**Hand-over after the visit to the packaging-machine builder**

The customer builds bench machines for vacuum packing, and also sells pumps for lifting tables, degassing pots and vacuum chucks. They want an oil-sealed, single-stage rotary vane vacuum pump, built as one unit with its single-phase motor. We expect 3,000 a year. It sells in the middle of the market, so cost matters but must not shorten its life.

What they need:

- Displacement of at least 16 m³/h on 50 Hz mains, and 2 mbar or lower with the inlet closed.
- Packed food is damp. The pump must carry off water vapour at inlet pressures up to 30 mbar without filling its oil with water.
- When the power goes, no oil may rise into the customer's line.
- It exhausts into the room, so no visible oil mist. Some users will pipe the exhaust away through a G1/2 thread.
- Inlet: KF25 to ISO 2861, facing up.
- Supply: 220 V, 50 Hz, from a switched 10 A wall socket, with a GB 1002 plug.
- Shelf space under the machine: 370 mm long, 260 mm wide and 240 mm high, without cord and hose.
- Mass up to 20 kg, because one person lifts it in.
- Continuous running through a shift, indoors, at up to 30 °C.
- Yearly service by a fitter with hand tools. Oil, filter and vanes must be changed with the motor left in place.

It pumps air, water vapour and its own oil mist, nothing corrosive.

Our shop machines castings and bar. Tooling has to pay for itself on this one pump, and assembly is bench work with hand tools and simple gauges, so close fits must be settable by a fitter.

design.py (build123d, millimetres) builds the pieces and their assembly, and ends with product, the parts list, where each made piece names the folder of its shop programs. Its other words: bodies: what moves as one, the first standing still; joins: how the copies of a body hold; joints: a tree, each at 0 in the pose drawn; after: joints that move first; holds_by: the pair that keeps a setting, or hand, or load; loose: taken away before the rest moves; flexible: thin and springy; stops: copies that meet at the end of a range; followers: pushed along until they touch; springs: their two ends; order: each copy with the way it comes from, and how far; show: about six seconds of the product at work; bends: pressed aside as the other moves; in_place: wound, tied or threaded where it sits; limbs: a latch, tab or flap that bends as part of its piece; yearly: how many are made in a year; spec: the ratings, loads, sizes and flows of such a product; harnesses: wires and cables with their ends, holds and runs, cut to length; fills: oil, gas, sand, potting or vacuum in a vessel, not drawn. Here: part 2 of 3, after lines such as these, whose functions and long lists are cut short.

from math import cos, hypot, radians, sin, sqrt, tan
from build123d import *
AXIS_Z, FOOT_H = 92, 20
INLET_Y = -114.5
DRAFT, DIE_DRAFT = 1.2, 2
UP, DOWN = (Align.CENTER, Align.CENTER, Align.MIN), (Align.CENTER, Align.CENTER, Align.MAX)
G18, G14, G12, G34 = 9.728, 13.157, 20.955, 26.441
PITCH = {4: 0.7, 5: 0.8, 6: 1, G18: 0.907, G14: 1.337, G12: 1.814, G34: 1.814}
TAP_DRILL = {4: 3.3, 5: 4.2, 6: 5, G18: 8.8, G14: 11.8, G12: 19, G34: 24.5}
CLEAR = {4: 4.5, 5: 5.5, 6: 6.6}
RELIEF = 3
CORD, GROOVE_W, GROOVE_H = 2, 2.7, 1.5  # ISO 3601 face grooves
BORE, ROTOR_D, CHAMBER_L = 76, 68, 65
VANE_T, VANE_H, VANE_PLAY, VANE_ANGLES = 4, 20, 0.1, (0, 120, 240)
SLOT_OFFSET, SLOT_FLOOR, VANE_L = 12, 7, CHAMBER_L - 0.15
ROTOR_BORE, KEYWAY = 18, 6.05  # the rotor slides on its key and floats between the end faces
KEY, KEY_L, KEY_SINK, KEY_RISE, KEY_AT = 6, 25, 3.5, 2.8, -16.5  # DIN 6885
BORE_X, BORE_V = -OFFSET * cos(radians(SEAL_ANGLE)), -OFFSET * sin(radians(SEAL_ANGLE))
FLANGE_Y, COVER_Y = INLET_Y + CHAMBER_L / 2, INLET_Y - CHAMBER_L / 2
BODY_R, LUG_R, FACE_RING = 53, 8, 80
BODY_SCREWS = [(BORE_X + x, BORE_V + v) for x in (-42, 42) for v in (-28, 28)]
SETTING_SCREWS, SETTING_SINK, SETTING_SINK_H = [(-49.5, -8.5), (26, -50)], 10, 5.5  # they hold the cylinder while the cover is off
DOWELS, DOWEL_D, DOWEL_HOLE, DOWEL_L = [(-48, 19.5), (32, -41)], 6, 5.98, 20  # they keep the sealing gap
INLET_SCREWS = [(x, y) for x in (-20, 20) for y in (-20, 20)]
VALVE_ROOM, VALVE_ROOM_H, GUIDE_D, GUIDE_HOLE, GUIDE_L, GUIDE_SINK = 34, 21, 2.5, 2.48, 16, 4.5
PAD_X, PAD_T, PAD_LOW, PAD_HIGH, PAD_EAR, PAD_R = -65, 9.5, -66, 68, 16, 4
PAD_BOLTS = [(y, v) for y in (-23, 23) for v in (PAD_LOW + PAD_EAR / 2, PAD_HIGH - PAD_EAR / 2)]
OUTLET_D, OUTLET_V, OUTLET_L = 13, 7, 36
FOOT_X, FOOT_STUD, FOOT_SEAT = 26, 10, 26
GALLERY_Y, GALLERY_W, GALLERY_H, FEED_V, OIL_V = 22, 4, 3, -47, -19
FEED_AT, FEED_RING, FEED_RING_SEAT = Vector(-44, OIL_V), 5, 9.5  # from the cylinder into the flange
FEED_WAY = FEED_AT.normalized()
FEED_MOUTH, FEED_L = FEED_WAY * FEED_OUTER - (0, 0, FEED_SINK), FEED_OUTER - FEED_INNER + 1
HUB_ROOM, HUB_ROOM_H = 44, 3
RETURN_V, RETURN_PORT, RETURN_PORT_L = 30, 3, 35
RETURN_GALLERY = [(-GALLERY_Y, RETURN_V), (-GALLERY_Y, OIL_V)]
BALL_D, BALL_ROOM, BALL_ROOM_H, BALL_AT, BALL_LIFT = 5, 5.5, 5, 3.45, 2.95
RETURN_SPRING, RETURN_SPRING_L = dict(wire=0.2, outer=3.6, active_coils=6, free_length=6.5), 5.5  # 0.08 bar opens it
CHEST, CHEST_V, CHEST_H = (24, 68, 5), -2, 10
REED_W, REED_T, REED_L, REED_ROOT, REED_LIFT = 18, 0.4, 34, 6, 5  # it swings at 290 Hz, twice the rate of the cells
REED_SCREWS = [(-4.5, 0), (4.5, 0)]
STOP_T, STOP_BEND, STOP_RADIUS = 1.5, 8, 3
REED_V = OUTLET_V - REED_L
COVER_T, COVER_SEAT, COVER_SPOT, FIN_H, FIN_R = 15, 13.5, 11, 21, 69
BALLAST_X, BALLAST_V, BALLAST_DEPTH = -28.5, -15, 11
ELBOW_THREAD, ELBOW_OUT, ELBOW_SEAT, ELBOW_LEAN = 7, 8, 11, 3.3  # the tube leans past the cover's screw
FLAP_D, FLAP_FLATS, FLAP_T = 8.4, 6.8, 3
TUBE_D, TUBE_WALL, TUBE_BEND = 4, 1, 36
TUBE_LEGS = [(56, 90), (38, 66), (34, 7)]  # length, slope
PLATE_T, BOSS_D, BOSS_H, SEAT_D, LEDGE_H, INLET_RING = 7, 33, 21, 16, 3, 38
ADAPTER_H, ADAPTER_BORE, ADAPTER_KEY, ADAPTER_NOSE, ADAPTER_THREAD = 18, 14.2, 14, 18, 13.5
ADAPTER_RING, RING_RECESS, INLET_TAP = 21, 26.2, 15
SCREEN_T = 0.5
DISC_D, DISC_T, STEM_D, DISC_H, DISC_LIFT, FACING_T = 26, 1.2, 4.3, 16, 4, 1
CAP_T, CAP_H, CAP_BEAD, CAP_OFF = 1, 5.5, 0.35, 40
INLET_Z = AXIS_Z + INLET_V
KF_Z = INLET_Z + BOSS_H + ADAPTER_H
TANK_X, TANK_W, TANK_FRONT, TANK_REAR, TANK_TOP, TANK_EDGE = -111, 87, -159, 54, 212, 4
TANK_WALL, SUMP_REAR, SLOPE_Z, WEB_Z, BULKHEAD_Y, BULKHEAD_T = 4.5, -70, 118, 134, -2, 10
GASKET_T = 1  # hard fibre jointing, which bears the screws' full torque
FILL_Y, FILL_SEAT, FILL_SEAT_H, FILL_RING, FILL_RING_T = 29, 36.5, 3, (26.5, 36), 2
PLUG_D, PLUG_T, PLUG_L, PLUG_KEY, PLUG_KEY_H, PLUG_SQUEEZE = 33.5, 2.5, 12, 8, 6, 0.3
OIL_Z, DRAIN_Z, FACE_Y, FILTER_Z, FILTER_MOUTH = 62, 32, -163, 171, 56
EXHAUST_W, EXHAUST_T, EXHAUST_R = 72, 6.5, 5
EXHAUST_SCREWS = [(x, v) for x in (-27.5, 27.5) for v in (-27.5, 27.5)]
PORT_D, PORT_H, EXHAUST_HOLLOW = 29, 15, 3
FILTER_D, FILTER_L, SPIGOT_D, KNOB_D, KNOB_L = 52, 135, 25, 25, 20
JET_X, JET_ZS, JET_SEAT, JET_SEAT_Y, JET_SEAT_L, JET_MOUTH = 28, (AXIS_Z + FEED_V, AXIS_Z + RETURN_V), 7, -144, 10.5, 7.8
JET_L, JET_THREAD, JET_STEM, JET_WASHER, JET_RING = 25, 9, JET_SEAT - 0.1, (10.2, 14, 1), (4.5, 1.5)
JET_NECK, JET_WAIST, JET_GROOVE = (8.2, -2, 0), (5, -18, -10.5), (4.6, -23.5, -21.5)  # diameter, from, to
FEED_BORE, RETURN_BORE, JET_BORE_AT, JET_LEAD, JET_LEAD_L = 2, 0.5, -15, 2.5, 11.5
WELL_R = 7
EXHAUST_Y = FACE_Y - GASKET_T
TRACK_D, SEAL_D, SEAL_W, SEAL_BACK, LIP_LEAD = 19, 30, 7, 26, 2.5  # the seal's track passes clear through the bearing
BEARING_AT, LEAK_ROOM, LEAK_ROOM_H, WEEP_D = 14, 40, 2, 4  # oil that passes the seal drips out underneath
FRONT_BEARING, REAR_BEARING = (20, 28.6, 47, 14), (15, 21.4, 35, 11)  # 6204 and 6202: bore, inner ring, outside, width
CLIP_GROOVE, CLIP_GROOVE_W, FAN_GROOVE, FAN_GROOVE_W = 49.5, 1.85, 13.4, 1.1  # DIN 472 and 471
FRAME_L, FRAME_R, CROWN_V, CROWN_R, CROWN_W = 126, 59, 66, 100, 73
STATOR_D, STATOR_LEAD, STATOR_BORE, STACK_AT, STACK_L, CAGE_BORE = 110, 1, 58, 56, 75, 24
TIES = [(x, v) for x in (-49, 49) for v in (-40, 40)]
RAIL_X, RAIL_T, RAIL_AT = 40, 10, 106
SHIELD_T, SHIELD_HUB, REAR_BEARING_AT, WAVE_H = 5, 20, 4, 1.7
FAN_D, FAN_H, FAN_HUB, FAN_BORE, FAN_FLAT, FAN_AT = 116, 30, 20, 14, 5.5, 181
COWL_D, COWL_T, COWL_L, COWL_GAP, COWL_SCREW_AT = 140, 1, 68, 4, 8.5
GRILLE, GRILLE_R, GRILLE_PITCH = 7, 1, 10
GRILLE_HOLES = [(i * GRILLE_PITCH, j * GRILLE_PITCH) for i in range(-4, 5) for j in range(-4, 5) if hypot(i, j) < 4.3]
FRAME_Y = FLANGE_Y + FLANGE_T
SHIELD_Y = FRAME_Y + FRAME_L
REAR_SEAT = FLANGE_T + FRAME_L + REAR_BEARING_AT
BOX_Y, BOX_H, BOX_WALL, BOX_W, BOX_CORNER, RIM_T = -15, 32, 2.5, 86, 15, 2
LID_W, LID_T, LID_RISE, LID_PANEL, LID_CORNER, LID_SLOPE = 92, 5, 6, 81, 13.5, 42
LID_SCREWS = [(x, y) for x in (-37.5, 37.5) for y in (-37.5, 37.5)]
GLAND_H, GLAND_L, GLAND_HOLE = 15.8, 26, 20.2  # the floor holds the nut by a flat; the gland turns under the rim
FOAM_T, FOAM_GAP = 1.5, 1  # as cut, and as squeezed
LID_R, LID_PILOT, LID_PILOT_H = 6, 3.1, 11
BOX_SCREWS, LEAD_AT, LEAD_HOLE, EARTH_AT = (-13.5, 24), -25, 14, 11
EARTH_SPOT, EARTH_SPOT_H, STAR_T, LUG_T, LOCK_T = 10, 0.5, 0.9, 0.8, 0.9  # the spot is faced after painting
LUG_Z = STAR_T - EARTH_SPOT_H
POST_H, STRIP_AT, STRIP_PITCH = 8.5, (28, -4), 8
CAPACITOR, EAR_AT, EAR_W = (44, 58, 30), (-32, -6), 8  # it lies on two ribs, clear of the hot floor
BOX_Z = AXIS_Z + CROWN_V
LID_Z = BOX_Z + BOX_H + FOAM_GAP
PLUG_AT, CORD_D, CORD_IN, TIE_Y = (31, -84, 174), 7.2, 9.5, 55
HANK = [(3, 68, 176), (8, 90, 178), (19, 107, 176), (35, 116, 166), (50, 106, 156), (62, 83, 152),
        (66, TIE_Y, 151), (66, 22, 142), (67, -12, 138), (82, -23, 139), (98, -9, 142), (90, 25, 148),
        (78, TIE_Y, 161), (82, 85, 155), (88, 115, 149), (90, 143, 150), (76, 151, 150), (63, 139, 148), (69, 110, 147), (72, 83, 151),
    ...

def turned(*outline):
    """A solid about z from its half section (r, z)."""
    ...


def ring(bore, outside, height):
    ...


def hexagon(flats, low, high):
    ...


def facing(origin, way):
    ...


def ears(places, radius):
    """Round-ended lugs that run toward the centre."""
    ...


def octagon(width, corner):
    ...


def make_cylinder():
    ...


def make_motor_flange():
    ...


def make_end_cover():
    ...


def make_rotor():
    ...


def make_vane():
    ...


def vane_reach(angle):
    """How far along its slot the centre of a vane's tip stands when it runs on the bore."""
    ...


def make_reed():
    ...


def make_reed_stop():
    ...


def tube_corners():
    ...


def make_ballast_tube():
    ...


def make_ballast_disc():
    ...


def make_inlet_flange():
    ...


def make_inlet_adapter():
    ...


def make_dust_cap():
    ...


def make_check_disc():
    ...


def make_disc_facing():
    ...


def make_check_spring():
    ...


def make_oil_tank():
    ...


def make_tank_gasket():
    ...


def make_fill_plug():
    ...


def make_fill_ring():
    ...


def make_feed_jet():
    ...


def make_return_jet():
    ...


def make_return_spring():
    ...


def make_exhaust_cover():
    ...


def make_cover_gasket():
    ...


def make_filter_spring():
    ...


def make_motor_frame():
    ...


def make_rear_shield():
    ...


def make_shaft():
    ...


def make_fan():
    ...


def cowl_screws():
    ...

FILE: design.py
def cowl_form(inset=0):
    r = COWL_D / 2
    with BuildPart() as form:
        with BuildSketch(Plane.XZ) as side:
            Polygon((-10, -10), (r, -10), (r, 22), (r - 1, 26), (r - 1, 51), (r - 13, COWL_L), (-10, COWL_L), align=None)
            fillet(side.vertices().filter_by(lambda v: v.X > 0 < v.Y), 8)
            if inset:
                offset(amount=-inset)
            Rectangle(r, COWL_L, align=Align.MIN, mode=Mode.INTERSECT)
        revolve(axis=Axis.Z)
    return form.part


def make_fan_cowl():
    with BuildPart() as cowl:
        add(cowl_form())
        add(cowl_form(COWL_T), mode=Mode.SUBTRACT)
        with BuildSketch(Plane.XY.offset(COWL_L)):
            with Locations(GRILLE_HOLES):
                RectangleRounded(GRILLE, GRILLE, GRILLE_R)
        extrude(amount=-COWL_T, mode=Mode.SUBTRACT)
        with Locations(cowl_screws()):
            Hole(CLEAR[4] / 2, 3)
    return cowl.part


def box_room():
    with BuildPart() as room:
        with BuildSketch(Plane.XY.offset(BOX_H)) as outline:
            add(octagon(BOX_W - 2 * BOX_WALL, BOX_CORNER - 1.5))
            fillet(outline.vertices(), 4)
        extrude(amount=BOX_WALL - BOX_H, taper=1)
        fillet(room.edges().group_by(Axis.Z)[0], 0.8)
    return room.part


def strip_screws():
    return [(STRIP_AT[0] + side * STRIP_PITCH / 2, STRIP_AT[1]) for side in (-1, 1)]


def make_terminal_box():
    rim = Plane.XY.offset(BOX_H)
    with BuildPart() as box:
        with BuildSketch(rim) as outline:
            add(octagon(BOX_W, BOX_CORNER))
            fillet(outline.vertices(), 6.5)
        extrude(amount=-BOX_H, taper=1)
        with BuildSketch(rim):
            add(lid_plate())
        extrude(amount=-RIM_T, taper=1)
        with BuildSketch(rim):
            add(ears(LID_SCREWS, 4))
        extrude(amount=-13, taper=1)
        with BuildSketch():  # saddle round the floor's openings, and two ribs
            Rectangle(24, 74)
            with GridLocations(56, 0, 2, 1):
                Rectangle(2, 66)
        extrude(amount=-5, taper=1)
        with Locations(Location((0, 0, -CROWN_R - 0.02), (90, 0, 0))):
            Cylinder(CROWN_R, LID_W, mode=Mode.SUBTRACT)
        add(box_room(), mode=Mode.SUBTRACT)
        with Locations((0, LEAD_AT)):  # sleeve for the winding's leads
            Cone(LEAD_HOLE / 2 - 0.35, LEAD_HOLE / 2 - 0.15, 10, align=DOWN)
            Cone(LEAD_HOLE / 2 - 1.8, LEAD_HOLE / 2 - 1.4, 21, mode=Mode.SUBTRACT)
        with BuildSketch(Plane.XY.offset(BOX_WALL)):  # the earth lug lies on the frame's bare spot
            with Locations((0, EARTH_AT - 7)):
                SlotCenterToCenter(14, 12, rotation=90)
            with Locations([(0, y) for y in BOX_SCREWS]):
                Circle(CLEAR[4] / 2)
        extrude(amount=-BOX_WALL - 0.3, mode=Mode.SUBTRACT)
        for places, outside, pilot in ([EAR_AT], 6.2, 2.3), (strip_screws(), 5, 1.7):  # posts
            with Locations([(x, y, BOX_WALL) for x, y in places]):
                Cone(outside / 2 + 0.15, outside / 2, POST_H - BOX_WALL, align=UP)
                Cylinder(pilot / 2, POST_H, align=UP, mode=Mode.SUBTRACT)
        with BuildSketch(Plane.XY.offset(BOX_WALL)):  # ribs under the capacitor
            with Locations((-22, EAR_AT[1])):
                Rectangle(1.6, 44)
            with Locations((13, -17)):
                Rectangle(1.6, 6)
        extrude(amount=POST_H - BOX_WALL, taper=1)
        with Locations([(x, y, BOX_H) for x, y in LID_SCREWS]):
            Cone(LID_PILOT / 2 - 0.06, LID_PILOT / 2 + 0.06, LID_PILOT_H, align=DOWN, mode=Mode.SUBTRACT)
        with Locations(facing((0, BOX_W / 2, GLAND_H), (0, 1, 0))):
            Hole(GLAND_HOLE / 2, 4)
    return box.part


def lid_plate():
    with BuildSketch() as plate:
        RectangleRounded(LID_W, LID_W, LID_R)
    return plate.sketch


def lid_room():
    with BuildPart() as room:
        extrude(octagon(LID_W - 2 * BOX_WALL, 18), amount=LID_T - BOX_WALL, taper=DIE_DRAFT)
        extrude(octagon(LID_PANEL, LID_CORNER), amount=LID_T + LID_RISE - BOX_WALL, taper=34)
        fillet(room.edges().group_by(Axis.Z)[-1], 1)
    return room.part


def make_box_lid():
    with BuildPart() as lid:
        extrude(lid_plate(), amount=LID_T, taper=DIE_DRAFT)
        fillet(lid.edges().group_by(Axis.Z)[-1], 1.5)
        with BuildSketch(Plane.XY.offset(LID_T)):
            add(octagon(LID_PANEL, LID_CORNER))
        extrude(amount=LID_RISE, taper=LID_SLOPE)
        fillet(lid.edges().group_by(Axis.Z)[-1], 1)
        add(lid_room(), mode=Mode.SUBTRACT)
        with Locations([(x, y, LID_T) for x, y in LID_SCREWS]):
            Hole(4.2, 1)
            Cone(CLEAR[4] / 2, CLEAR[4] / 2 + 0.1, LID_T, align=DOWN, mode=Mode.SUBTRACT)
    return lid.part


def make_lid_gasket():
    with BuildPart() as gasket:
        with BuildSketch():
            add(lid_plate())
            add(octagon(LID_PANEL, LID_CORNER), mode=Mode.SUBTRACT)
            with Locations(LID_SCREWS):
                Circle(CLEAR[4] / 2, mode=Mode.SUBTRACT)
        extrude(amount=FOAM_T)
    return gasket.part


# ---- Bought parts


def cap_screw(d, length):
    head, key = {4: (7, 3), 5: (8.5, 4), 6: (10, 5)}[d]
    with BuildPart() as screw:
        Cylinder(head / 2, d, align=UP)
        chamfer(screw.edges().sort_by(Axis.Z)[-1], d / 10)
        Cylinder(d / 2, length, align=DOWN)
        add(hexagon(key, 0.45 * d, d), mode=Mode.SUBTRACT)
    return screw.part


def pan_screw(d, length):
    head, height = {2.2: (4.2, 1.8), 2.9: (5.5, 2.4), 3.9: (7.4, 3.2), 4: (8, 3.1), 6: (12, 4.6)}[d]
    with BuildPart() as screw:
        Cylinder(head / 2, height, align=UP)
        fillet(screw.edges().sort_by(Axis.Z)[-1], 0.55 * height)
        Cylinder(d / 2, length, align=DOWN)
        with Locations(Pos(Z=height), Pos(Z=height) * Rot(Z=90)):
            Box(1.05 * d, 0.22 * d, 1.1 * height, mode=Mode.SUBTRACT)
    return screw.part


def make_tank_bolt():
    with BuildPart() as bolt:
        add(hexagon(10, 0, 4))
        Cylinder(3, 20, align=DOWN)
    return bolt.part


def o_ring(bore, cord=CORD):
    with BuildPart() as part:
        Torus((bore + cord) / 2, cord / 2)
    return part.part


def dowel(d, length):
    with BuildPart() as pin:
        Cylinder(d / 2, length, align=UP)
        chamfer(pin.edges().filter_by(GeomType.CIRCLE), d / 10)
    return pin.part


def make_gallery_plug():
    with BuildPart() as plug:
        Cylinder(2.5, 5, align=DOWN)
        add(hexagon(2.5, -2, 0), mode=Mode.SUBTRACT)
    return plug.part


def make_return_ball():
    with BuildPart() as ball:
        Sphere(BALL_D / 2)
    return ball.part


def make_jet_screen():
    with BuildPart() as screen:
        add(ring(JET_SEAT, JET_SEAT + 1, 10.5))
        with Locations((0, 0, 5.25)), PolarLocations(JET_SEAT / 2, 10):
            Box(2, 1.4, 7, mode=Mode.SUBTRACT)
    return screen.part


def make_star_washer():
    with BuildPart() as washer:
        add(ring(4.3, 8, STAR_T))
        with PolarLocations(4, 11):
            Box(2, 0.5, STAR_T, align=UP, mode=Mode.SUBTRACT)
    return washer.part


def make_key():
    with BuildPart() as key:
        with BuildSketch():
            SlotOverall(KEY_L, KEY)
        extrude(amount=KEY)
    return key.part


def circlip(bore, outside, thick, gap):
    with BuildPart() as clip:
        add(ring(bore, outside, thick))
        Box(gap, outside, 2 * thick, align=(Align.CENTER, Align.MAX, Align.MIN), mode=Mode.SUBTRACT)
    return clip.part


def make_wave_washer():
    wave = (WAVE_H - 0.4) / 2
    rim = lambda r: Edge.make_spline([Vector(r, 0, wave + wave * cos(radians(3 * a))).rotate(Axis.Z, a) for a in range(0, 360, 10)], periodic=True)
    with BuildPart() as washer:
        extrude(Face.make_surface_from_curves(rim(14.5), rim(17.3)), amount=0.4, dir=(0, 0, 1))
    return washer.part


def make_shaft_seal():
    r, out = TRACK_D / 2, SEAL_D / 2
    return turned((r + 1, 0), (out, 0), (out, SEAL_W), (out - 1.4, SEAL_W), (out - 1.4, 1.4), (r + 1.8, 1.4), (r + 2.2, 4.5), (r + 1.5, 6.2), (r, 4.8), (r + 1, 1.4))


def make_stator():
    r, head = STATOR_BORE / 2, 21
    return turned((r, 0), (r + 2, 0), (r + 4, -head), (45, -head), (47, 0), (STATOR_D / 2, 0), (STATOR_D / 2, STACK_L),
                  (47, STACK_L), (45, STACK_L + head), (r + 4, STACK_L + head), (r + 2, STACK_L), (r, STACK_L))


def make_inlet_screen():
    with BuildPart() as screen:
        with BuildSketch():
            Circle(TAP_DRILL[G12] / 2 - 0.1)
            with Locations([p for p in GridLocations(1.6, 1.6, 9, 9) if p.position.length < 6.7]):
                Rectangle(1.25, 1.25, mode=Mode.SUBTRACT)
        extrude(amount=SCREEN_T)
    return screen.part


def make_mist_filter():
    r, spigot, groove = FILTER_D / 2, SPIGOT_D / 2 - 0.1, SPIGOT_D / 2 - GROOVE_H
    knob, top = KNOB_D / 2, FILTER_L + KNOB_L  # the waisted knob is a grip, and carries the spring
    return turned((9, -9.5), (spigot - 1, -9.5), (spigot, -8.5), (spigot, -5 - GROOVE_W / 2), (groove, -5 - GROOVE_W / 2), (groove, GROOVE_W / 2 - 5),
                  (spigot, GROOVE_W / 2 - 5), (spigot, 0), (r, 0), (r, FILTER_L), (knob, FILTER_L), (knob, FILTER_L + 5), (knob - 3, FILTER_L + 7),
                  (knob - 3, top - 5), (knob, top - 4), (knob, top), (0, top), (0, FILTER_L - 3), (r - 8, FILTER_L - 3), (r - 8, 3), (9, 3))


def make_sight_glass():
    with BuildPart() as body:
        add(hexagon(27, 0, 7))
        Cylinder(G12 / 2, 10, align=DOWN)
        with Locations((0, 0, 7)):
            CounterBoreHole(7.5, 9, 4)
    return body.part


def make_sight_pane():
    with BuildPart() as pane:
        with Locations((0, 0, 3)):
            Cylinder(9, 3, align=UP)
    return pane.part


def make_drain_plug():
    with BuildPart() as plug:
        Cylinder(9, 3, align=UP)
        Cylinder(G14 / 2, 12, align=DOWN)
        add(hexagon(6, -4, 3), mode=Mode.SUBTRACT)
    return plug.part


def make_foot():
    return turned((0, -FOOT_H), (9.5, -FOOT_H), (10.6, 1 - FOOT_H), (12.5, 0), (11.5, 0), (11.5, -2), (0, -2))


def make_foot_stud():
    return turned((0, -2), (11.5, -2), (11.5, 0), (3, 0), (3, FOOT_STUD), (0, FOOT_STUD))


def make_ballast_elbow():
    with BuildPart() as elbow:
        Cylinder(G18 / 2, ELBOW_THREAD, align=DOWN)
        Box(11, 11, ELBOW_OUT + 5, align=UP)
        with Locations((0, 0, ELBOW_OUT + 1.5)):
            Cylinder(1.5, 20, align=DOWN, mode=Mode.SUBTRACT)
        with Locations(Location((0, 0, ELBOW_OUT), (-90, 0, 0))):
            Cylinder(4, ELBOW_SEAT, align=UP)
            add(hexagon(10, ELBOW_SEAT - 1, ELBOW_SEAT + 10))
            Cylinder(1.25, ELBOW_SEAT, align=UP, mode=Mode.SUBTRACT)
            with Locations((0, 0, ELBOW_SEAT)):
                Cylinder(TUBE_D / 2, 12, align=UP, mode=Mode.SUBTRACT)
    return elbow.part


def make_ballast_coupling():
    with BuildPart() as coupling:
        add(hexagon(9, -8.5, 0))
        Cylinder(3.5, 1.5, align=UP)
        add(hexagon(11, 1.2, 9.5))
        with Locations((0, 0, 9.5)):
            CounterBoreHole(1.25, G18 / 2, 7.5)
        Cylinder(TUBE_D / 2, 9, align=DOWN, mode=Mode.SUBTRACT)
    return coupling.part


def make_ballast_valve():
    with BuildPart() as body:
        add(turned((1.25, -6), (G18 / 2, -6), (G18 / 2, 5), (4, 5), (4, 16), (6, 16), (6, 18.5), (5, 19.5), (2, 19.5), (2, 6), (1.25, 6)))
        add(hexagon(11, 0, 5) - Solid.make_cylinder(2, 5))
        with Locations(Location((0, 0, 7.5), (90, 0, 0))):
            Hole(1.25)
    return body.part


def make_ballast_needle():
    with BuildPart() as needle:
        add(turned((0, 5.5), (1.75, 9), (1.75, 14), (2, 14), (2, 26), (2.75, 26), (2.75, 30.5), (0, 30.5)))
        with Locations((0, 0, 30.5)):
            Box(6, 0.8, 2.4, mode=Mode.SUBTRACT)
    return needle.part


def make_ballast_nut():
    with BuildPart() as nut:
        add(ring(4, 10, 2.5))
        with PolarLocations(5.1, 24):
            Cylinder(0.4, 6, mode=Mode.SUBTRACT)
    return nut.part


def make_gland():
    with BuildPart() as gland:
        Cylinder(11.8, GLAND_L, align=UP)
        fillet(gland.edges().sort_by(Axis.Z)[-1], 5)
        add(hexagon(24, 0, 6.5))
        add(hexagon(24, 8.5, 19))
        Cylinder(13.5, GLAND_L, align=UP, mode=Mode.INTERSECT)
        with Locations((0, 0, 8.5)), PolarLocations(12, 6, 30), GridLocations(0, 1.2, 1, 9):  # serrated skirt
            Box(0.6, 0.6, 2, align=UP, mode=Mode.SUBTRACT)
        with Locations((0, 0, 6.5)):
            add(ring(20, 30, 2), mode=Mode.SUBTRACT)
        Cylinder(10, 9, align=DOWN)
        with Locations(facing((0, 0, -9), (0, 0, -1))):
            CounterBoreHole(CORD_D / 2 + 0.3, 7, GLAND_L + 6)
    return gland.part


def make_gland_nut():
    with BuildPart() as nut:
        add(hexagon(26, 0, 5))
        chamfer(nut.edges().group_by(Axis.Z)[-1], 0.6)
        Hole(10)
    return nut.part


def make_capacitor():
    with BuildPart() as capacitor:
        with Locations((EAR_W / 2, 0)):
            Box(*CAPACITOR, align=(Align.MIN, Align.CENTER, Align.MIN))
        fillet(capacitor.edges().filter_by(Axis.Z), 3)
        Box(EAR_W, EAR_W, 2, align=UP)
        Hole(1.6)
    return capacitor.part


def make_terminal_strip():
    with BuildPart() as strip:
        Box(21, 5, 2.5, align=UP)
        with GridLocations(STRIP_PITCH, 0, 3, 1):
            Box(7, 16.5, 6.4, align=UP)
        with GridLocations(STRIP_PITCH, 8.4, 3, 2):
            add(ring(4.5, 6.1, 13))
        with GridLocations(STRIP_PITCH, 0, 2, 1):
            Hole(1.35)
        add(make_strip_inserts(), mode=Mode.SUBTRACT)
        with Locations(Location((0, 0, 3.4), (90, 0, 0))), GridLocations(STRIP_PITCH, 0, 3, 1):
            Hole(2.2)
    return strip.part


def make_strip_inserts():
    with BuildPart() as inserts:
        with Locations(Location((0, 6.25, 3.4), (90, 0, 0))), GridLocations(STRIP_PITCH, 0, 3, 1):
            add(ring(2.8, 4.4, 12.5))
    return inserts.part


def make_mains_cord():
    mouth = Plane(AT_GLAND).offset(GLAND_L + 1)
    path = Spline(mouth.origin, *HANK, PLUG_AT, tangents=(mouth.z_dir, (0, -1, 0)), tangent_scalars=(1, 1))
    with BuildPart() as cord:
        with BuildSketch(mouth) as section:
            Circle(CORD_D / 2)
        sweep(path=Wire([path.trim(k / 8, (k + 1) / 8) for k in range(8)]))
        extrude(section.sketch, amount=-GLAND_L - 1 - CORD_IN)
    return cord.part


def make_cord_tie():
    strands = [(x, z) for x, y, z in HANK if y == TIE_Y]
    with BuildPart() as tie:
        with BuildSketch(Plane.XZ.offset(-TIE_Y)):
            bundle = Polygon(*[Vector(strands[3]) - (1, 0), strands[1], strands[5], strands[4]], align=None, mode=Mode.PRIVATE)
            offset(bundle, CORD_D / 2 + 1.5)
            offset(bundle, CORD_D / 2 + 0.6, mode=Mode.SUBTRACT)
        extrude(amount=0.7, both=True)
    return tie.part


def make_mains_plug():
    with BuildPart() as plug:
        with BuildSketch(Plane.XZ):
            RectangleRounded(13, 13, 4)
        extrude(amount=66, taper=-0.5)
        with Locations([facing((0, -4 - 4 * k, 0), (0, -1, 0)) for k in range(5)]):  # bend relief
            add(ring(10, 24, 1.8), mode=Mode.SUBTRACT)
        with Locations(facing((0, -54, 0), (1, 0, 0))):
            add(turned((0, -3), (10, -3), (19.5, 5), (19.5, 16), (18.5, 17), (0, 17)))
    return plug.part


def make_plug_pins():
    with BuildPart() as pins:  # GB 1002
        with BuildSketch(Plane((17, -54, 0), x_dir=(0, -1, 0), z_dir=(1, 0, 0))):
            with Locations(Pos(10.3, 0), Pos(-4, 6.9) * Rot(Z=-30), Pos(-4, -6.9) * Rot(Z=30)):
                Rectangle(6.3, 1.5)
        extrude(amount=18)
    return pins.part


# ---- Places


def front(y, x=0, v=0):
    """On the motor's axis or beside it, z toward the pump's end."""
    return Location((x, y, AXIS_Z + v), (90, 0, 0))


def rear(y, x=0, v=0):
    """The same, z toward the fan."""
    return front(y, x, v) * Rot(Y=180)


def right(x, y=0, v=0):
    """Beside the cylinder's middle, z toward the right."""
    return Plane((x, INLET_Y + y, AXIS_Z + v), x_dir=(0, 1, 0), z_dir=(1, 0, 0)).location


def inlet(z, x=0, y=0):
    return Pos(x, INLET_Y + y, INLET_Z + z)


def in_box(x, y, z):
    return Pos(x, BOX_Y + y, BOX_Z + z)


AT_REED = right(PAD_X + CHEST_H, 0, REED_V) * Rot(Y=180)
AT_FILTER = front(BULKHEAD_Y, TANK_X, FILTER_Z - AXIS_Z)
AT_EXHAUST = front(EXHAUST_Y, TANK_X, FILTER_Z - AXIS_Z)
AT_SIGHT, AT_DRAIN = front(FACE_Y, TANK_X, OIL_Z - AXIS_Z), front(FACE_Y, TANK_X, DRAIN_Z - AXIS_Z)
AT_JETS = [front(FACE_Y - JET_WASHER[2], TANK_X + JET_X, v) for v in (FEED_V, RETURN_V)]
AT_BALL = right(PAD_X - GASKET_T - BALL_AT, *RETURN_GALLERY[0])
AT_RETURN_SPRING = right(PAD_X + GALLERY_H - RETURN_SPRING_L, *RETURN_GALLERY[0])
AT_FILL = Pos(TANK_X, FILL_Y, TANK_TOP - FILL_SEAT_H)
AT_ELBOW = front(COVER_Y - FIN_H, BALLAST_X, BALLAST_V) * Rot(Z=ELBOW_LEAN)
AT_TUBE = AT_ELBOW * Pos(0, ELBOW_SEAT, ELBOW_OUT) * Rot(X=-90)
AT_COUPLING = AT_TUBE * Pos(tube_corners()[-1]) * Rot(X=TUBE_LEGS[-1][1] - 90)
AT_VALVE = AT_COUPLING * Pos(Z=9.5)
AT_GLAND = in_box(0, BOX_W / 2 - 0.25, GLAND_H) * Rot(X=-91)
AT_COWL = rear(SHIELD_Y + COWL_GAP)
FEET = [Pos(x, y, FOOT_H) for x, y in [(TANK_X, INLET_Y), (FOOT_X, INLET_Y), (-RAIL_X, FRAME_Y + RAIL_AT), (RAIL_X, FRAME_Y + RAIL_AT)]]

if __name__ == "__main__":
    assembly = Compound(children=[
        front(FLANGE_Y) * make_motor_flange(),  # Motor flange-1
        front(INLET_Y) * make_cylinder(),  # Cylinder-1
        front(COVER_Y) * make_end_cover(),  # End cover-1
        *[front(y, BORE_X, BORE_V) * o_ring(FACE_RING) for y in (FLANGE_Y - GROOVE_H / 2, COVER_Y + GROOVE_H / 2)],  # Face ring
        *[front(COVER_Y + SETTING_SINK_H, x, v) * cap_screw(5, 70) for x, v in SETTING_SCREWS],  # Setting screw
        *[front(FLANGE_Y + DOWEL_L / 2, x, v) * dowel(DOWEL_D, DOWEL_L) for x, v in DOWELS],  # Dowel
        front(FLANGE_Y - GROOVE_H / 2) * Pos(FEED_AT) * o_ring(FEED_RING),  # Feed ring-1
        front(FLANGE_Y) * facing(FEED_MOUTH - FEED_WAY * 0.7, FEED_WAY) * make_gallery_plug(),  # Gallery plug-1
        *[front(COVER_Y - COVER_SEAT, x, v) * cap_screw(6, 90) for x, v in BODY_SCREWS],  # Body screw
        front(INLET_Y) * make_rotor(),  # Rotor-1
        *[front(INLET_Y) * Rot(Z=a) * Pos(vane_reach(a), SLOT_OFFSET) * make_vane() for a in VANE_ANGLES],  # Vane
        right(ROTOR_BORE / 2 - KEY_SINK, CHAMBER_L / 2 + KEY_AT) * make_key(),  # Key-1
        AT_REED * make_reed(),  # Reed-1
        AT_REED * Pos(Z=REED_T) * make_reed_stop(),  # Reed stop-1
        *[AT_REED * Pos(x, y, REED_T + STOP_T) * cap_screw(4, 10) for x, y in REED_SCREWS],  # Reed screw
        inlet(-VALVE_ROOM_H - GUIDE_SINK) * dowel(GUIDE_D, GUIDE_L),  # Guide pin-1
        inlet(-VALVE_ROOM_H) * make_check_spring(),  # Check spring-1
        inlet(-FACING_T) * Rot(X=180) * make_check_disc(),  # Check disc-1
        inlet(-FACING_T) * make_disc_facing(),  # Disc facing-1
        inlet(GROOVE_H / 2) * o_ring(INLET_RING),  # Inlet ring-1
        inlet(0) * make_inlet_flange(),  # Inlet flange-1
        *[inlet(PLATE_T, x, y) * cap_screw(5, 16) for x, y in INLET_SCREWS],  # Inlet screw
        inlet(LEDGE_H) * make_inlet_screen(),  # Inlet screen-1
        inlet(BOSS_H - GROOVE_H / 2) * o_ring(ADAPTER_RING),  # Adapter ring-1
        inlet(BOSS_H) * make_inlet_adapter(),  # Inlet adapter-1
        inlet(BOSS_H + ADAPTER_H) * make_dust_cap(),  # Dust cap-1
        AT_ELBOW * Pos(Z=-BALLAST_DEPTH) * make_ballast_disc(),  # Ballast disc-1
        AT_ELBOW * make_ballast_elbow(),  # Ballast elbow-1
        AT_TUBE * make_ballast_tube(),  # Ballast tube-1
        AT_COUPLING * make_ballast_coupling(),  # Ballast coupling-1
        AT_VALVE * make_ballast_valve(),  # Ballast valve-1
        AT_VALVE * Pos(Z=5) * ring(9, 12, 11),  # Ballast filter-1
        AT_VALVE * make_ballast_needle(),  # Ballast needle-1
        AT_VALVE * Pos(Z=19.5) * make_ballast_nut(),  # Ballast nut-1
        Pos(X=TANK_X) * make_oil_tank(),  # Oil tank-1
        right(PAD_X - GASKET_T) * make_tank_gasket(),  # Tank gasket-1
        *[right(PAD_X + PAD_T, y, v) * make_tank_bolt() for y, v in PAD_BOLTS],  # Tank bolt
        AT_JETS[0] * make_feed_jet(),  # Feed jet-1
        AT_JETS[1] * make_return_jet(),  # Return jet-1
        *[place * Pos(Z=-JET_WASHER[2]) * ring(*JET_WASHER) for place in AT_JETS],  # Jet washer
        *[place * Pos(Z=-JET_THREAD) * Rot(X=180) * make_jet_screen() for place in AT_JETS],  # Jet screen
        *[place * Pos(Z=sum(JET_GROOVE[1:]) / 2) * o_ring(*JET_RING) for place in AT_JETS],  # Jet ring
        AT_BALL * make_return_ball(),  # Return ball-1
        AT_RETURN_SPRING * make_return_spring(),  # Return spring-1
        AT_FILL * make_fill_ring(),  # Fill ring-1
        AT_FILL * Pos(Z=FILL_RING_T - PLUG_SQUEEZE) * make_fill_plug(),  # Fill plug-1
        AT_FILTER * make_mist_filter(),  # Mist filter-1
        AT_FILTER * Pos(Z=-5) * o_ring(SPIGOT_D - 2 * GROOVE_H),  # Filter ring-1
        AT_FILTER * Pos(Z=FILTER_L) * make_filter_spring(),  # Filter spring-1
        AT_EXHAUST * Pos(Z=-GASKET_T) * make_cover_gasket(),  # Cover gasket-1
        AT_EXHAUST * make_exhaust_cover(),  # Exhaust cover-1
        *[AT_EXHAUST * Pos(x, v, EXHAUST_T) * pan_screw(6, 16) for x, v in EXHAUST_SCREWS],  # Exhaust screw
        AT_SIGHT * ring(21, 26, 1.5),  # Sight ring-1
        AT_SIGHT * Pos(Z=1.5) * make_sight_glass(),  # Sight glass-1
        AT_SIGHT * Pos(Z=1.5) * make_sight_pane(),  # Sight pane-1
        AT_DRAIN * ring(13.3, 18, 1.5),  # Drain ring-1
        AT_DRAIN * Pos(Z=1.5) * make_drain_plug(),  # Drain plug-1
        rear(FLANGE_Y) * make_shaft(),  # Shaft-1
        front(FLANGE_Y + HUB_ROOM_H + SEAL_W) * make_shaft_seal(),  # Shaft seal-1
        rear(FLANGE_Y + BEARING_AT) * ring(*FRONT_BEARING[:2], FRONT_BEARING[3]),  # Front inner ring-1
        rear(FLANGE_Y + BEARING_AT) * ring(*FRONT_BEARING[1:]),  # Front outer ring-1
        rear(FLANGE_Y + BEARING_AT + FRONT_BEARING[3]) * circlip(41, CLIP_GROOVE, 1.75, 7.3),  # Bearing circlip-1
        rear(FLANGE_Y + REAR_SEAT) * ring(*REAR_BEARING[:2], REAR_BEARING[3]),  # Rear inner ring-1
        rear(FLANGE_Y + REAR_SEAT) * ring(*REAR_BEARING[1:]),  # Rear outer ring-1
        rear(FLANGE_Y + REAR_SEAT + REAR_BEARING[3]) * make_wave_washer(),  # Wave washer-1
        rear(FLANGE_Y + STACK_AT) * make_stator(),  # Motor stator-1
        rear(FLANGE_Y + STACK_AT) * ring(CAGE_BORE, STATOR_BORE - 0.6, STACK_L),  # Cage rotor-1
        rear(FRAME_Y) * make_motor_frame(),  # Motor frame-1
        rear(SHIELD_Y) * make_rear_shield(),  # Rear shield-1
        *[rear(SHIELD_Y + SHIELD_T, x, v) * cap_screw(5, 140) for x, v in TIES],  # Tie screw
        rear(FLANGE_Y + FAN_AT) * make_fan(),  # Fan-1
        rear(FLANGE_Y + FAN_AT + FAN_HUB) * circlip(FAN_GROOVE, 17.6, 1, 3.3),  # Fan circlip-1
        AT_COWL * make_fan_cowl(),  # Fan cowl-1
        *[AT_COWL * place * ring(4.3, 9, 0.8) for place in cowl_screws()],  # Cowl washer
        *[AT_COWL * place * Pos(Z=0.8) * pan_screw(4, 8) for place in cowl_screws()],  # Cowl screw
        *[place * make_foot() for place in FEET],  # Foot
        *[place * make_foot_stud() for place in FEET],  # Foot stud
        in_box(0, 0, 0) * make_terminal_box(),  # Terminal box-1
        *[in_box(0, y, BOX_WALL) * pan_screw(4, 10) for y in BOX_SCREWS],  # Box screw
        in_box(0, EARTH_AT, -EARTH_SPOT_H) * make_star_washer(),  # Earth star washer-1
        in_box(0, EARTH_AT, LUG_Z + LUG_T) * circlip(4.6, 7.6, LOCK_T, 0.3),  # Earth lock washer-1
        in_box(0, EARTH_AT, LUG_Z + LUG_T + LOCK_T) * pan_screw(4, 10),  # Earth screw-1
        in_box(*EAR_AT, POST_H) * make_capacitor(),  # Capacitor-1
        in_box(*EAR_AT, POST_H + 2) * pan_screw(2.9, 8),  # Capacitor screw-1
        in_box(*STRIP_AT, POST_H) * make_terminal_strip(),  # Terminal strip-1
        in_box(*STRIP_AT, POST_H) * make_strip_inserts(),  # Strip inserts-1
        *[in_box(x, y, POST_H + 6.4) * pan_screw(2.2, 13) for x, y in strip_screws()],  # Strip screw
        AT_GLAND * Rot(Z=30) * make_gland(),  # Cable gland-1
        AT_GLAND * Pos(Z=GLAND_L - 13) * ring(CORD_D - 1.2, 14, 10),  # Gland seal-1
        AT_GLAND * Pos(Z=-BOX_WALL - 5) * make_gland_nut(),  # Gland nut-1
        in_box(0, 0, BOX_H) * make_lid_gasket(),  # Lid gasket-1
        Pos(0, BOX_Y, LID_Z) * make_box_lid(),  # Box lid-1
        *[Pos(x, BOX_Y + y, LID_Z + LID_T - 1) * pan_screw(3.9, 13) for x, y in LID_SCREWS],  # Lid screw
        make_mains_cord(),  # Mains cord-1
        make_cord_tie(),  # Cord tie-1
        Pos(PLUG_AT) * make_mains_plug(),  # Mains plug-1
        Pos(PLUG_AT) * make_plug_pins(),  # Plug pins-1
    ])

# ---- Product

PAINT, LIGHT = "#c4c2ac paint", "#d0cfba plastic"
X, Y, Z = Vector(1, 0, 0), Vector(0, 1, 0), Vector(0, 0, 1)
VALVE_WAY = Plane(AT_VALVE).z_dir
MOTOR = "built-in single-phase induction motor set, stator 110 x 75, 220 V 750 W 2800 rpm, with thermal cut-out"
THROTTLE = "throttle silencer G1/8, needle valve with lock nut and sintered bronze filter"
GLAND, SIGHT = "nylon cable gland M20 x 1.5 with rubber clamping seal, for 6 to 12 mm, IP68", "oil sight glass G1/2"
FOOT, STRIP = "rubber foot with stud 25 x 20, M6 x 10, 26 kg", "terminal strip, 3 poles, 2.5 mm2, 450 V, 24 A"
MAINS = "mains cord set, 1.5 m of 3 x 1 mm2 with moulded angled plug GB 1002, 250 V 10 A"


def made(material, finish, *names, **more):
    return {name: {"folder": name.lower().replace(" ", "_"), "material": material, "finish": finish, **more} for name in names}


def unit(name, material, finish, grams, *threads):
    return {"bought": name, "material": material, "finish": finish, "grams": grams, "threads": list(threads)}


def thread(male, d, start, end, pitch=None, at=(0, 0)):
    return {"male": male, "d": d, "pitch": pitch or PITCH[d], "from": [*at, start], "to": [*at, end]}


def copies(name, count):
    return [f"{name}-{k + 1}" for k in range(count)]


def put(way, travel, *names):
    return {"put": list(names), "from": way, "travel": travel}


def vane_joint(number, angle):
    reach = [vane_reach(a) - vane_reach(angle) for a in range(360)]
    slot = Plane(front(INLET_Y) * Rot(Z=angle) * Pos(SLOT_FLOOR + VANE_H / 2, SLOT_OFFSET))
    return {"name": f"vane {number}", "type": "slide", "on": "rotor", "moves": f"vane {number}", "at": slot.origin, "axis": slot.x_dir,
            "range": [min(reach) - 0.2, max(reach) + 0.2], "holds_by": "load"}  # centrifugal force holds it on the bore


def on_strip(pole, side):
    """Wire ends in a row about a pole of the terminal strip: 0 neutral, 1 live, 2 auxiliary winding."""
    mouth = in_box(STRIP_AT[0] + (pole - 1) * STRIP_PITCH, STRIP_AT[1] + side * 8.25, POST_H + 3.4)
    return {"on": "Strip inserts-1", "by": "ferrule", "at": mouth.position, "out": side * Y, "row": X, "pitch": STRIP_PITCH}


product = {
    "name": "Single-stage rotary vane vacuum pump",
    "yearly": 3000,

    "pieces": {
        **made("ductile iron", PAINT, "Cylinder", "Motor flange", "End cover"),
        **made("steel C45", "bright steel", "Rotor", "Shaft"),
        **made("G10 laminate", "#6b6a3c plastic", "Vane"),
        **made("stainless spring steel 301", "stainless steel", "Reed", flexible=True),
        **made("steel DC01", "bright steel", "Reed stop"),
        **made("stainless steel 304", "stainless steel", "Check spring", "Filter spring", "Return spring"),
        **made("aluminium 6061-T6", "aluminium", "Check disc"),
        **made("rubber FKM", "black rubber", "Disc facing", "Ballast disc", "Fill ring"),
        **made("aramid paper", "#b4b3a0 paper", "Tank gasket", "Cover gasket"),  # aramid fibre jointing bound with NBR
        **made("foam", "#b4b3a0 rubber", "Lid gasket"),  # closed-cell EPDM
        **made("aluminium A356", PAINT, "Inlet flange", threads=[thread(False, G12, BOSS_H - GROOVE_H, BOSS_H - INLET_TAP)]),
        **made("aluminium 6061-T6", PAINT, "Inlet adapter", threads=[thread(True, G12, -GROOVE_H - RELIEF, -ADAPTER_THREAD)]),
        **made("LDPE", "#c9c6c4 plastic", "Dust cap", flexible=True),
        **made("structural steel S355", PAINT, "Ballast tube"),  # E355 hydraulic tube
        **made("aluminium A356", PAINT, "Oil tank", threads=[thread(False, G34, TANK_TOP - FILL_SEAT_H, TANK_TOP - 13, at=(0, FILL_Y))]),
        **made("free-cutting steel 11SMnPb30", PAINT, "Fill plug", threads=[thread(True, G34, -RELIEF, -PLUG_L)]),
        **made("brass C360", "brass", "Feed jet", "Return jet"),
        **made("aluminium A380", PAINT, "Exhaust cover", "Rear shield"),
        **made("aluminium 6063-T6", PAINT, "Motor frame"),
        **made("PP", "black plastic", "Fan"),
        **made("steel DC01", PAINT, "Fan cowl"),
        **made("PC-ABS V0", LIGHT, "Terminal box", "Box lid"),
        **{name: {"bought": size} for name, size in {
            "Guide pin": "ISO2338 2.5x16", "Dowel": "ISO2338 6x20", "Setting screw": "ISO4762 M5x70", "Reed screw": "ISO4762 M4x10",
            "Box screw": "ISO7045 M4x10", "Earth screw": "ISO7045 M4x10", "Gallery plug": "ISO4026 M5x5", "Return ball": "BALL 5",
            "Capacitor screw": "TAPPING 2.9x8", "Strip screw": "TAPPING 2.2x13", "Front inner ring": "BEARING 6204",
            "Front outer ring": "BEARING 6204", "Rear inner ring": "BEARING 6202", "Rear outer ring": "BEARING 6202"}.items()},
        **{name: {"bought": size, "finish": PAINT} for name, size in {
            "Body screw": "ISO4762 M6x90", "Inlet screw": "ISO4762 M5x16", "Tank bolt": "ISO4017 M6x20",
            "Exhaust screw": "ISO7045 M6x16", "Cowl screw": "ISO7045 M4x8", "Cowl washer": "ISO7089 M4", "Lid screw": "TAPPING 3.9x13"}.items()},
        **{name: {"bought": f"ORING {bore:g}x{CORD}", "material": "rubber FKM"} for name, bore in {
            "Face ring": FACE_RING, "Feed ring": FEED_RING, "Inlet ring": INLET_RING, "Adapter ring": ADAPTER_RING, "Filter ring": SPIGOT_D - 2 * GROOVE_H}.items()},
        "Jet ring": {"bought": "ORING {:g}x{:g}".format(*JET_RING), "material": "rubber FKM"},
        "Jet washer": unit("flat sealing ring DIN 7603 10 x 14 x 1, copper, for M10", "copper", "copper", 0.6),
        "Jet screen": unit("wire mesh filter sleeve 7 x 8 x 10.5, mesh 0.2 mm", "stainless steel 304", "stainless steel", 0.4),
        "Earth star washer": unit("serrated lock washer M4, DIN 6798 A, 4.3 x 8", "zinc steel", "zinc steel", 0.15),
        "Tie screw": unit("through bolt M5 x 140, socket head", "steel", "zinc steel", 23, thread(True, 5, -115, -140)),
        "Key": unit("parallel key DIN6885 A 6 x 6 x 25, steel C45", "steel C45", "bright steel", 6.7),
        "Earth lock washer": unit("spring lock washer M4, DIN 127 B, 4.1 x 7.6 x 0.9", "zinc steel", "zinc steel", 0.186),
        "Shaft seal": unit("rotary shaft seal 19 x 30 x 7, type A, FKM", "rubber FKM", "black rubber", 7),  # its lip lies in the fed oil, near the tank's pressure
        "Bearing circlip": unit("circlip for a 47 mm bore, 1.75 thick", "spring steel", "blackened steel", 6.5) | {"flexible": True},
        "Fan circlip": unit("circlip for a 14 mm shaft, 1 thick", "spring steel", "blackened steel", 0.7) | {"flexible": True},
        "Wave washer": unit("wave spring washer for bearing 6202, 34.6 x 29 x 0.4, 60 N", "spring steel", "bright steel", 0.9) | {"flexible": True},
        "Motor stator": unit(MOTOR, "electrical steel, copper", "copper", 3800),
        "Cage rotor": unit(MOTOR, "electrical steel, aluminium", "steel", 1050),
        "Inlet screen": unit("wire mesh filter disc 19 mm", "stainless steel 304", "stainless steel", 0.5),
        "Mist filter": unit("oil mist filter cartridge 52 x 135, porous glass microfibre, with bypass valve and pull knob", "glass fibre filter", "white", 90),
        "Sight glass": unit(SIGHT, "aluminium", "aluminium", 14, thread(True, G12, 0, -10)),
        "Sight pane": unit(SIGHT, "glass", "clear", 2),
        "Sight ring": unit("flat sealing ring DIN 7603 21 x 26 x 1.5, copper, for G 1/2", "copper", "copper", 2.4),
        "Drain ring": unit("flat sealing ring DIN 7603 13 x 18 x 1.5, copper, for G 1/4", "copper", "copper", 1.5),
        "Drain plug": unit("screw plug DIN908 G1/4, steel, hexagon socket 6", "mild steel S235", "zinc steel", 16, thread(True, G14, 0, -12)),
        "Foot": unit(FOOT, "rubber", "black rubber", 9),
        "Foot stud": unit(FOOT, "zinc steel", "zinc steel", 9, thread(True, 6, 0, FOOT_STUD)),
        "Ballast elbow": unit("compression elbow G1/8 male, 4 mm tube", "steel", PAINT, 19, thread(True, G18, 0, -ELBOW_THREAD)),
        "Ballast coupling": unit("compression coupling G1/8 female, 4 mm tube", "steel", PAINT, 8.5, thread(False, G18, 9.5, 2)),
        "Ballast valve": unit(THROTTLE, "brass", "brass", 12, thread(True, G18, 0, -6), thread(False, 4, 19.5, 11, 0.5)),
        "Ballast filter": unit(THROTTLE, "sintered bronze", "#d9a05b bronze", 3),
        "Ballast needle": unit(THROTTLE, "brass", "nickel", 2, thread(True, 4, 14, 26, 0.5)),
        "Ballast nut": unit(THROTTLE, "brass", "brass", 1, thread(False, 4, 0, 2.5, 0.5)),
        "Cable gland": unit(GLAND, "PA6", LIGHT, 13, thread(True, 20, 0, -9, 1.5)),
        "Gland seal": unit(GLAND, "rubber", "black rubber", 1.5),
        "Gland nut": unit("gland lock nut M20 x 1.5, nylon", "PA6", LIGHT, 2, thread(False, 20, 0, 5, 1.5)),
        "Capacitor": unit("motor run capacitor CBB61 25 uF 450 V, 85 C, 58 x 30 x 44, leads, fixing ear", "PP film", "black plastic", 100),
        "Terminal strip": unit(STRIP, "PA6", "white plastic", 2.6),
        "Strip inserts": unit(STRIP, "brass", "brass", 2.9),
        "Mains plug": unit(MAINS, "PVC", "black plastic", 40),
        "Plug pins": unit(MAINS, "brass", "nickel", 4),
        "Mains cord": unit(MAINS, "PVC, copper", "black plastic", 110),
        "Cord tie": unit("twist tie, plastic-covered wire", "PVC", "black plastic", 0.3) | {"flexible": True},
    },
    "bodies": {
        "frame": ["Motor flange-1"],
        "rotor": ["Shaft-1", "Rotor-1", "Key-1", "Cage rotor-1", "Front inner ring-1", "Rear inner ring-1", "Fan-1", "Fan circlip-1"],  # the rotor floats 0.08 along the shaft
        **{f"vane {k}": [f"Vane-{k}"] for k in (1, 2, 3)},
        "check disc": ["Check disc-1", "Disc facing-1"],
        "ballast disc": ["Ballast disc-1"],
        "return ball": ["Return ball-1"],
        "needle": ["Ballast needle-1"],
        "lock nut": ["Ballast nut-1"],
        "dust cap": ["Dust cap-1"],
    },
    "joins": [
        *[[name, "Shaft-1", "press"] for name in ("Cage rotor-1", "Front inner ring-1", "Rear inner ring-1", "Fan-1")],
        ["Shaft seal-1", "Motor flange-1", "press"],
        *[[name, "Motor flange-1", "press"] for name in copies("Dowel", 2)],
        *[[name, "Motor frame-1", "press"] for name in ("Motor flange-1", "Rear shield-1")],
        ["Motor stator-1", "Motor frame-1", "press"],  # the frame is heated and shrunk on
        ["Guide pin-1", "Cylinder-1", "press"],
        ["Disc facing-1", "Check disc-1", "glue"],
        *[[name, "Cylinder-1", "glue"] for name in copies("Reed screw", 2)],  # removable thread locker
        ["Ballast elbow-1", "End cover-1", "glue"], ["Ballast valve-1", "Ballast coupling-1", "glue"], ["Gallery plug-1", "Motor flange-1", "glue"],  # thread sealant
        ["Terminal box-1", "Motor frame-1", "glue"],  # screwed down on silicone sealant
        ["Ballast tube-1", "Ballast elbow-1", "crimp"], ["Ballast tube-1", "Ballast coupling-1", "crimp"],  # a nut squeezes a ferrule
        ["Gland seal-1", "Mains cord-1", "clamp"], ["Cord tie-1", "Mains cord-1", "tie"],
    ],
    "joints": [
        {"name": "shaft", "type": "hinge", "on": "frame", "moves": "rotor", "at": [0, FLANGE_Y, AXIS_Z], "axis": Y},
        *[vane_joint(k + 1, angle) for k, angle in enumerate(VANE_ANGLES)],
        {"name": "check valve", "type": "slide", "on": "frame", "moves": "check disc", "at": inlet(-DISC_H).position, "axis": -Z, "range": [0, DISC_LIFT]},
        {"name": "ballast disc", "type": "slide", "on": "frame", "moves": "ballast disc", "at": AT_ELBOW.position, "axis": -Y,
         "range": [0, BALLAST_DEPTH - ELBOW_THREAD - FLAP_T], "holds_by": "load"},
        {"name": "return valve", "type": "slide", "on": "frame", "moves": "return ball", "at": AT_BALL.position, "axis": X, "range": [0, BALL_LIFT]},
        {"name": "needle", "type": "screw", "on": "frame", "moves": "needle", "at": AT_VALVE.position, "axis": VALVE_WAY, "pitch": 0.5,
         "range": [-1440, 1440], "after": {"lock nut": 1440}, "holds_by": ["Ballast nut-1", "Ballast valve-1"]},
        {"name": "lock nut", "type": "screw", "on": "needle", "moves": "lock nut", "at": AT_VALVE.position, "axis": VALVE_WAY, "pitch": 0.5, "range": [0, 2880]},
        {"name": "dust cap", "type": "slide", "on": "frame", "moves": "dust cap", "at": [0, INLET_Y, KF_Z], "axis": Z, "range": [0, CAP_OFF],
         "loose": True},  # its bead springs over the rim; it is pulled off before the pump runs
    ],
    "stops": [
        {"joint": "check valve", "at": 0, "between": ["Disc facing-1", "Inlet flange-1"]},
        {"joint": "check valve", "at": DISC_LIFT, "between": ["Check disc-1", "Cylinder-1"]},
        {"joint": "return valve", "at": 0, "between": ["Return ball-1", "Oil tank-1"]},
        {"joint": "return valve", "at": BALL_LIFT, "between": ["Return ball-1", "Cylinder-1"]},
        {"joint": "needle", "at": -1440, "between": ["Ballast needle-1", "Ballast valve-1"]},
        {"joint": "reed", "at": REED_LIFT, "between": ["reed", "Reed stop-1"]},
    ],
    "followers": [{"joint": f"vane {k}", "between": [f"Vane-{k}", "Cylinder-1"], "toward": 1} for k in (1, 2, 3)],  # thrown out with 21 N, by no spring
    "limbs": [{"name": "reed", "of": "Reed-1", "box": [[-REED_W, STOP_BEND, -1], [REED_W, REED_L + REED_W, 1]],
               "at": (AT_REED * Pos(0, STOP_BEND, REED_T)).position, "axis": -Y, "range": [0, REED_LIFT]}],
    "bends": [["Dust cap-1", "Inlet adapter-1"]],
    "springs": [{"copy": "Check spring-1", "from": ["frame", inlet(-VALVE_ROOM_H).position], "to": ["check disc", inlet(-FACING_T - DISC_T).position]},
                {"copy": "Return spring-1", "from": ["frame", AT_RETURN_SPRING.position + RETURN_SPRING_L * X], "to": ["return ball", AT_RETURN_SPRING.position]}],
    "fills": [{"in": "Oil tank-1", "of": "mineral oil", "litres": 0.3}],
    "harnesses": [
        {"name": "Mains", "after": "Earth screw-1",
         "ends": {"cord": {"on": "Mains cord-1", "by": "lead", "at": (AT_GLAND * Pos(Z=-CORD_IN)).position, "out": -Y, "row": X, "pitch": 2.4},
                  "strip": on_strip(0.5, 1),
                  "earth": {"on": "Earth screw-1", "by": "ring M4", "at": in_box(0, EARTH_AT, LUG_Z).position, "out": -Y, "row": Z}},
         "runs": [["cord", 42, in_box(15, 27, 15).position, "strip"],
                  ["cord", 88, *[in_box(*at).position for at in [(-12, 29, 13), (-18, 20, 5.5), (-15, -6, 5.5)]], "earth"]],
         "wires": [["PE", "cord.1", "earth.1", "1 mm2 green-yellow"], ["N", "cord.2", "strip.1", "1 mm2 blue", 5], ["L", "cord.3", "strip.2", "1 mm2 brown", 5]]},
        {"name": "Motor", "after": "Strip screw-2",
         "ends": {"winding": {"on": "Motor stator-1", "by": "lead", "at": [0, BOX_Y + LEAD_AT, AXIS_Z + 46], "out": Z, "row": X, "pitch": 2.4},
                  "strip": on_strip(1, -1) | {"fitted_in_place": True}},  # the ferrules go on once the leads are through the sleeve
         "runs": [["winding", 68, in_box(0, LEAD_AT, -1).position, in_box(10, -28, 5.5).position, in_box(22, -31, 8).position, "strip"]],
         "wires": [["N", "winding.1", "strip.1", "0.75 mm2 blue", 5], ["L", "winding.2", "strip.2", "0.75 mm2 red", 4],
                   ["AUX", "winding.3", "strip.3", "0.75 mm2 white", 1.6]]},
        {"name": "Capacitor", "after": "Capacitor screw-1",
         "ends": {"capacitor": {"on": "Capacitor-1", "by": "lead", "at": in_box(EAR_AT[0] + EAR_W / 2 + CAPACITOR[0], -20, 30).position, "out": X, "row": Y, "pitch": 4},
                  "strip": on_strip(1.5, -1)},  # in twin ferrules with the winding's leads
         "runs": [["capacitor", 42, in_box(29, -28, 23).position, "strip"]],
         "wires": [["L", "capacitor.1", "strip.1", "0.5 mm2 black", 1.6], ["AUX", "capacitor.2", "strip.2", "0.5 mm2 black", 1.6]]},
    ],
    "spec": {
        "volts": 220, "watts": 750, "rpm": 2800, "mbar": 1.5, "grams": 18000,  # rated values: 750 W at the shaft takes about 1050 from the mains
        "mates": [["Inlet adapter-1", "KF25 flange", [0, INLET_Y, KF_Z], Z], ["Exhaust cover-1", "G1/2"]],
        "vacuum": ["Inlet adapter-1", "Inlet flange-1", "Cylinder-1", "Motor flange-1", "End cover-1"],
        "meets": ["air", "water vapour", "mineral oil"],
        "loads": [{"joint": "shaft", "newton_metres": 2.6}, {"in": "Oil tank-1", "bar": 0.5}],
        "flows": [  # the vanes carry the air from the first leg to the second, the filter's porous wall from that to the third
            {"of": "air", "bar": 1, "in": [0, INLET_Y, KF_Z - 5], "out": [14, INLET_Y, AXIS_Z + BORE / 2], "open": {"check valve": DISC_LIFT}, "shut": {"check valve": 0}},
            {"of": "air", "bar": 0.5, "in": right(-BORE / 2, 0, OUTLET_V).position, "out": (AT_FILTER * Pos(Z=20)).position, "open": {"reed": REED_LIFT}, "shut": {"reed": 0}},
            {"of": "air", "bar": 0.1, "in": (AT_FILTER * Pos(FILTER_D / 2 + 5, 0, 20)).position, "out": (AT_EXHAUST * Pos(Z=PORT_H - 3)).position},
            {"of": "mineral oil", "bar": 0.5, "in": (AT_JETS[0] * Pos(-WELL_R, 0, JET_BORE_AT)).position, "out": front(COVER_Y - HUB_ROOM_H / 2).position},
            {"of": "mineral oil", "bar": 0.5, "in": (AT_JETS[1] * Pos(0, WELL_R, JET_BORE_AT)).position, "out": right(-BORE / 2, *RETURN_GALLERY[-1]).position,
             "open": {"return valve": BALL_LIFT / 2}, "shut": {"return valve": 0}}],
    },
    "order": [
        {"put": ["Motor flange-1"]},
        put(Y, 30, "Front inner ring-1", "Front outer ring-1"), put(Y, 20, "Bearing circlip-1"),
        {"group": "shaft", "steps": [{"put": ["Shaft-1"]}, put(Y, 160, "Cage rotor-1"), put(Y, 55, "Rear inner ring-1", "Rear outer ring-1")]},
        put(Y, 100, "@shaft"),  # a sleeve through the empty seal seat backs up the inner ring, so that the balls take no press force
        put(-Y, 70, "Shaft seal-1"), put(FEED_WAY.rotate(Axis.X, 90), 15, "Gallery plug-1"),
        {"group": "stator", "steps": [{"put": ["Motor frame-1"]}, put(-Y, 130, "Motor stator-1")]},
        put(Y, 190, "@stator"), put(Y, 45, "Wave washer-1"), put(Y, 60, "Rear shield-1"), put(Y, 150, *copies("Tie screw", 4)),
        put(Y, 35, "Fan-1"), put(Y, 20, "Fan circlip-1"), put(Y, 70, "Fan cowl-1"),
        *[put(way, 15, name) for piece in ("Cowl washer", "Cowl screw") for way, name in zip((-X, Z, X, -Z), copies(piece, 4))],
        put(X, 15, "Key-1"), put(-Y, 60, "Rotor-1"),
        put(-Y, 75, "Face ring-1", "Feed ring-1"), put(-Y, 75, "Cylinder-1"),
        put(-Y, 80, *copies("Setting screw", 2)),  # tightened with a feeler strip in the sealing gap
        put(-Y, 80, *copies("Dowel", 2)),  # their holes are reamed in line once the gap is set
        put(-Y, 75, *copies("Vane", 3)), put(-Y, 10, "Face ring-2"), put(-Y, 20, "End cover-1"), put(-Y, 100, *copies("Body screw", 4)),
        put(-X, 20, "Reed-1"), put(-X, 20, "Reed stop-1"), put(-X, 30, *copies("Reed screw", 2)),
        {"group": "tank", "steps": [
            {"put": ["Oil tank-1"]}, put(X, 15, "Return ball-1"), put(X, 15, "Return spring-1"),  # grease keeps them in their hole
            put(-Y, 10, "Sight ring-1", "Drain ring-1"), put(-Y, 20, "Sight glass-1", "Sight pane-1"), put(-Y, 20, "Drain plug-1")]},
        put(-X, 15, "Tank gasket-1"), put(-X, 30, "@tank"),
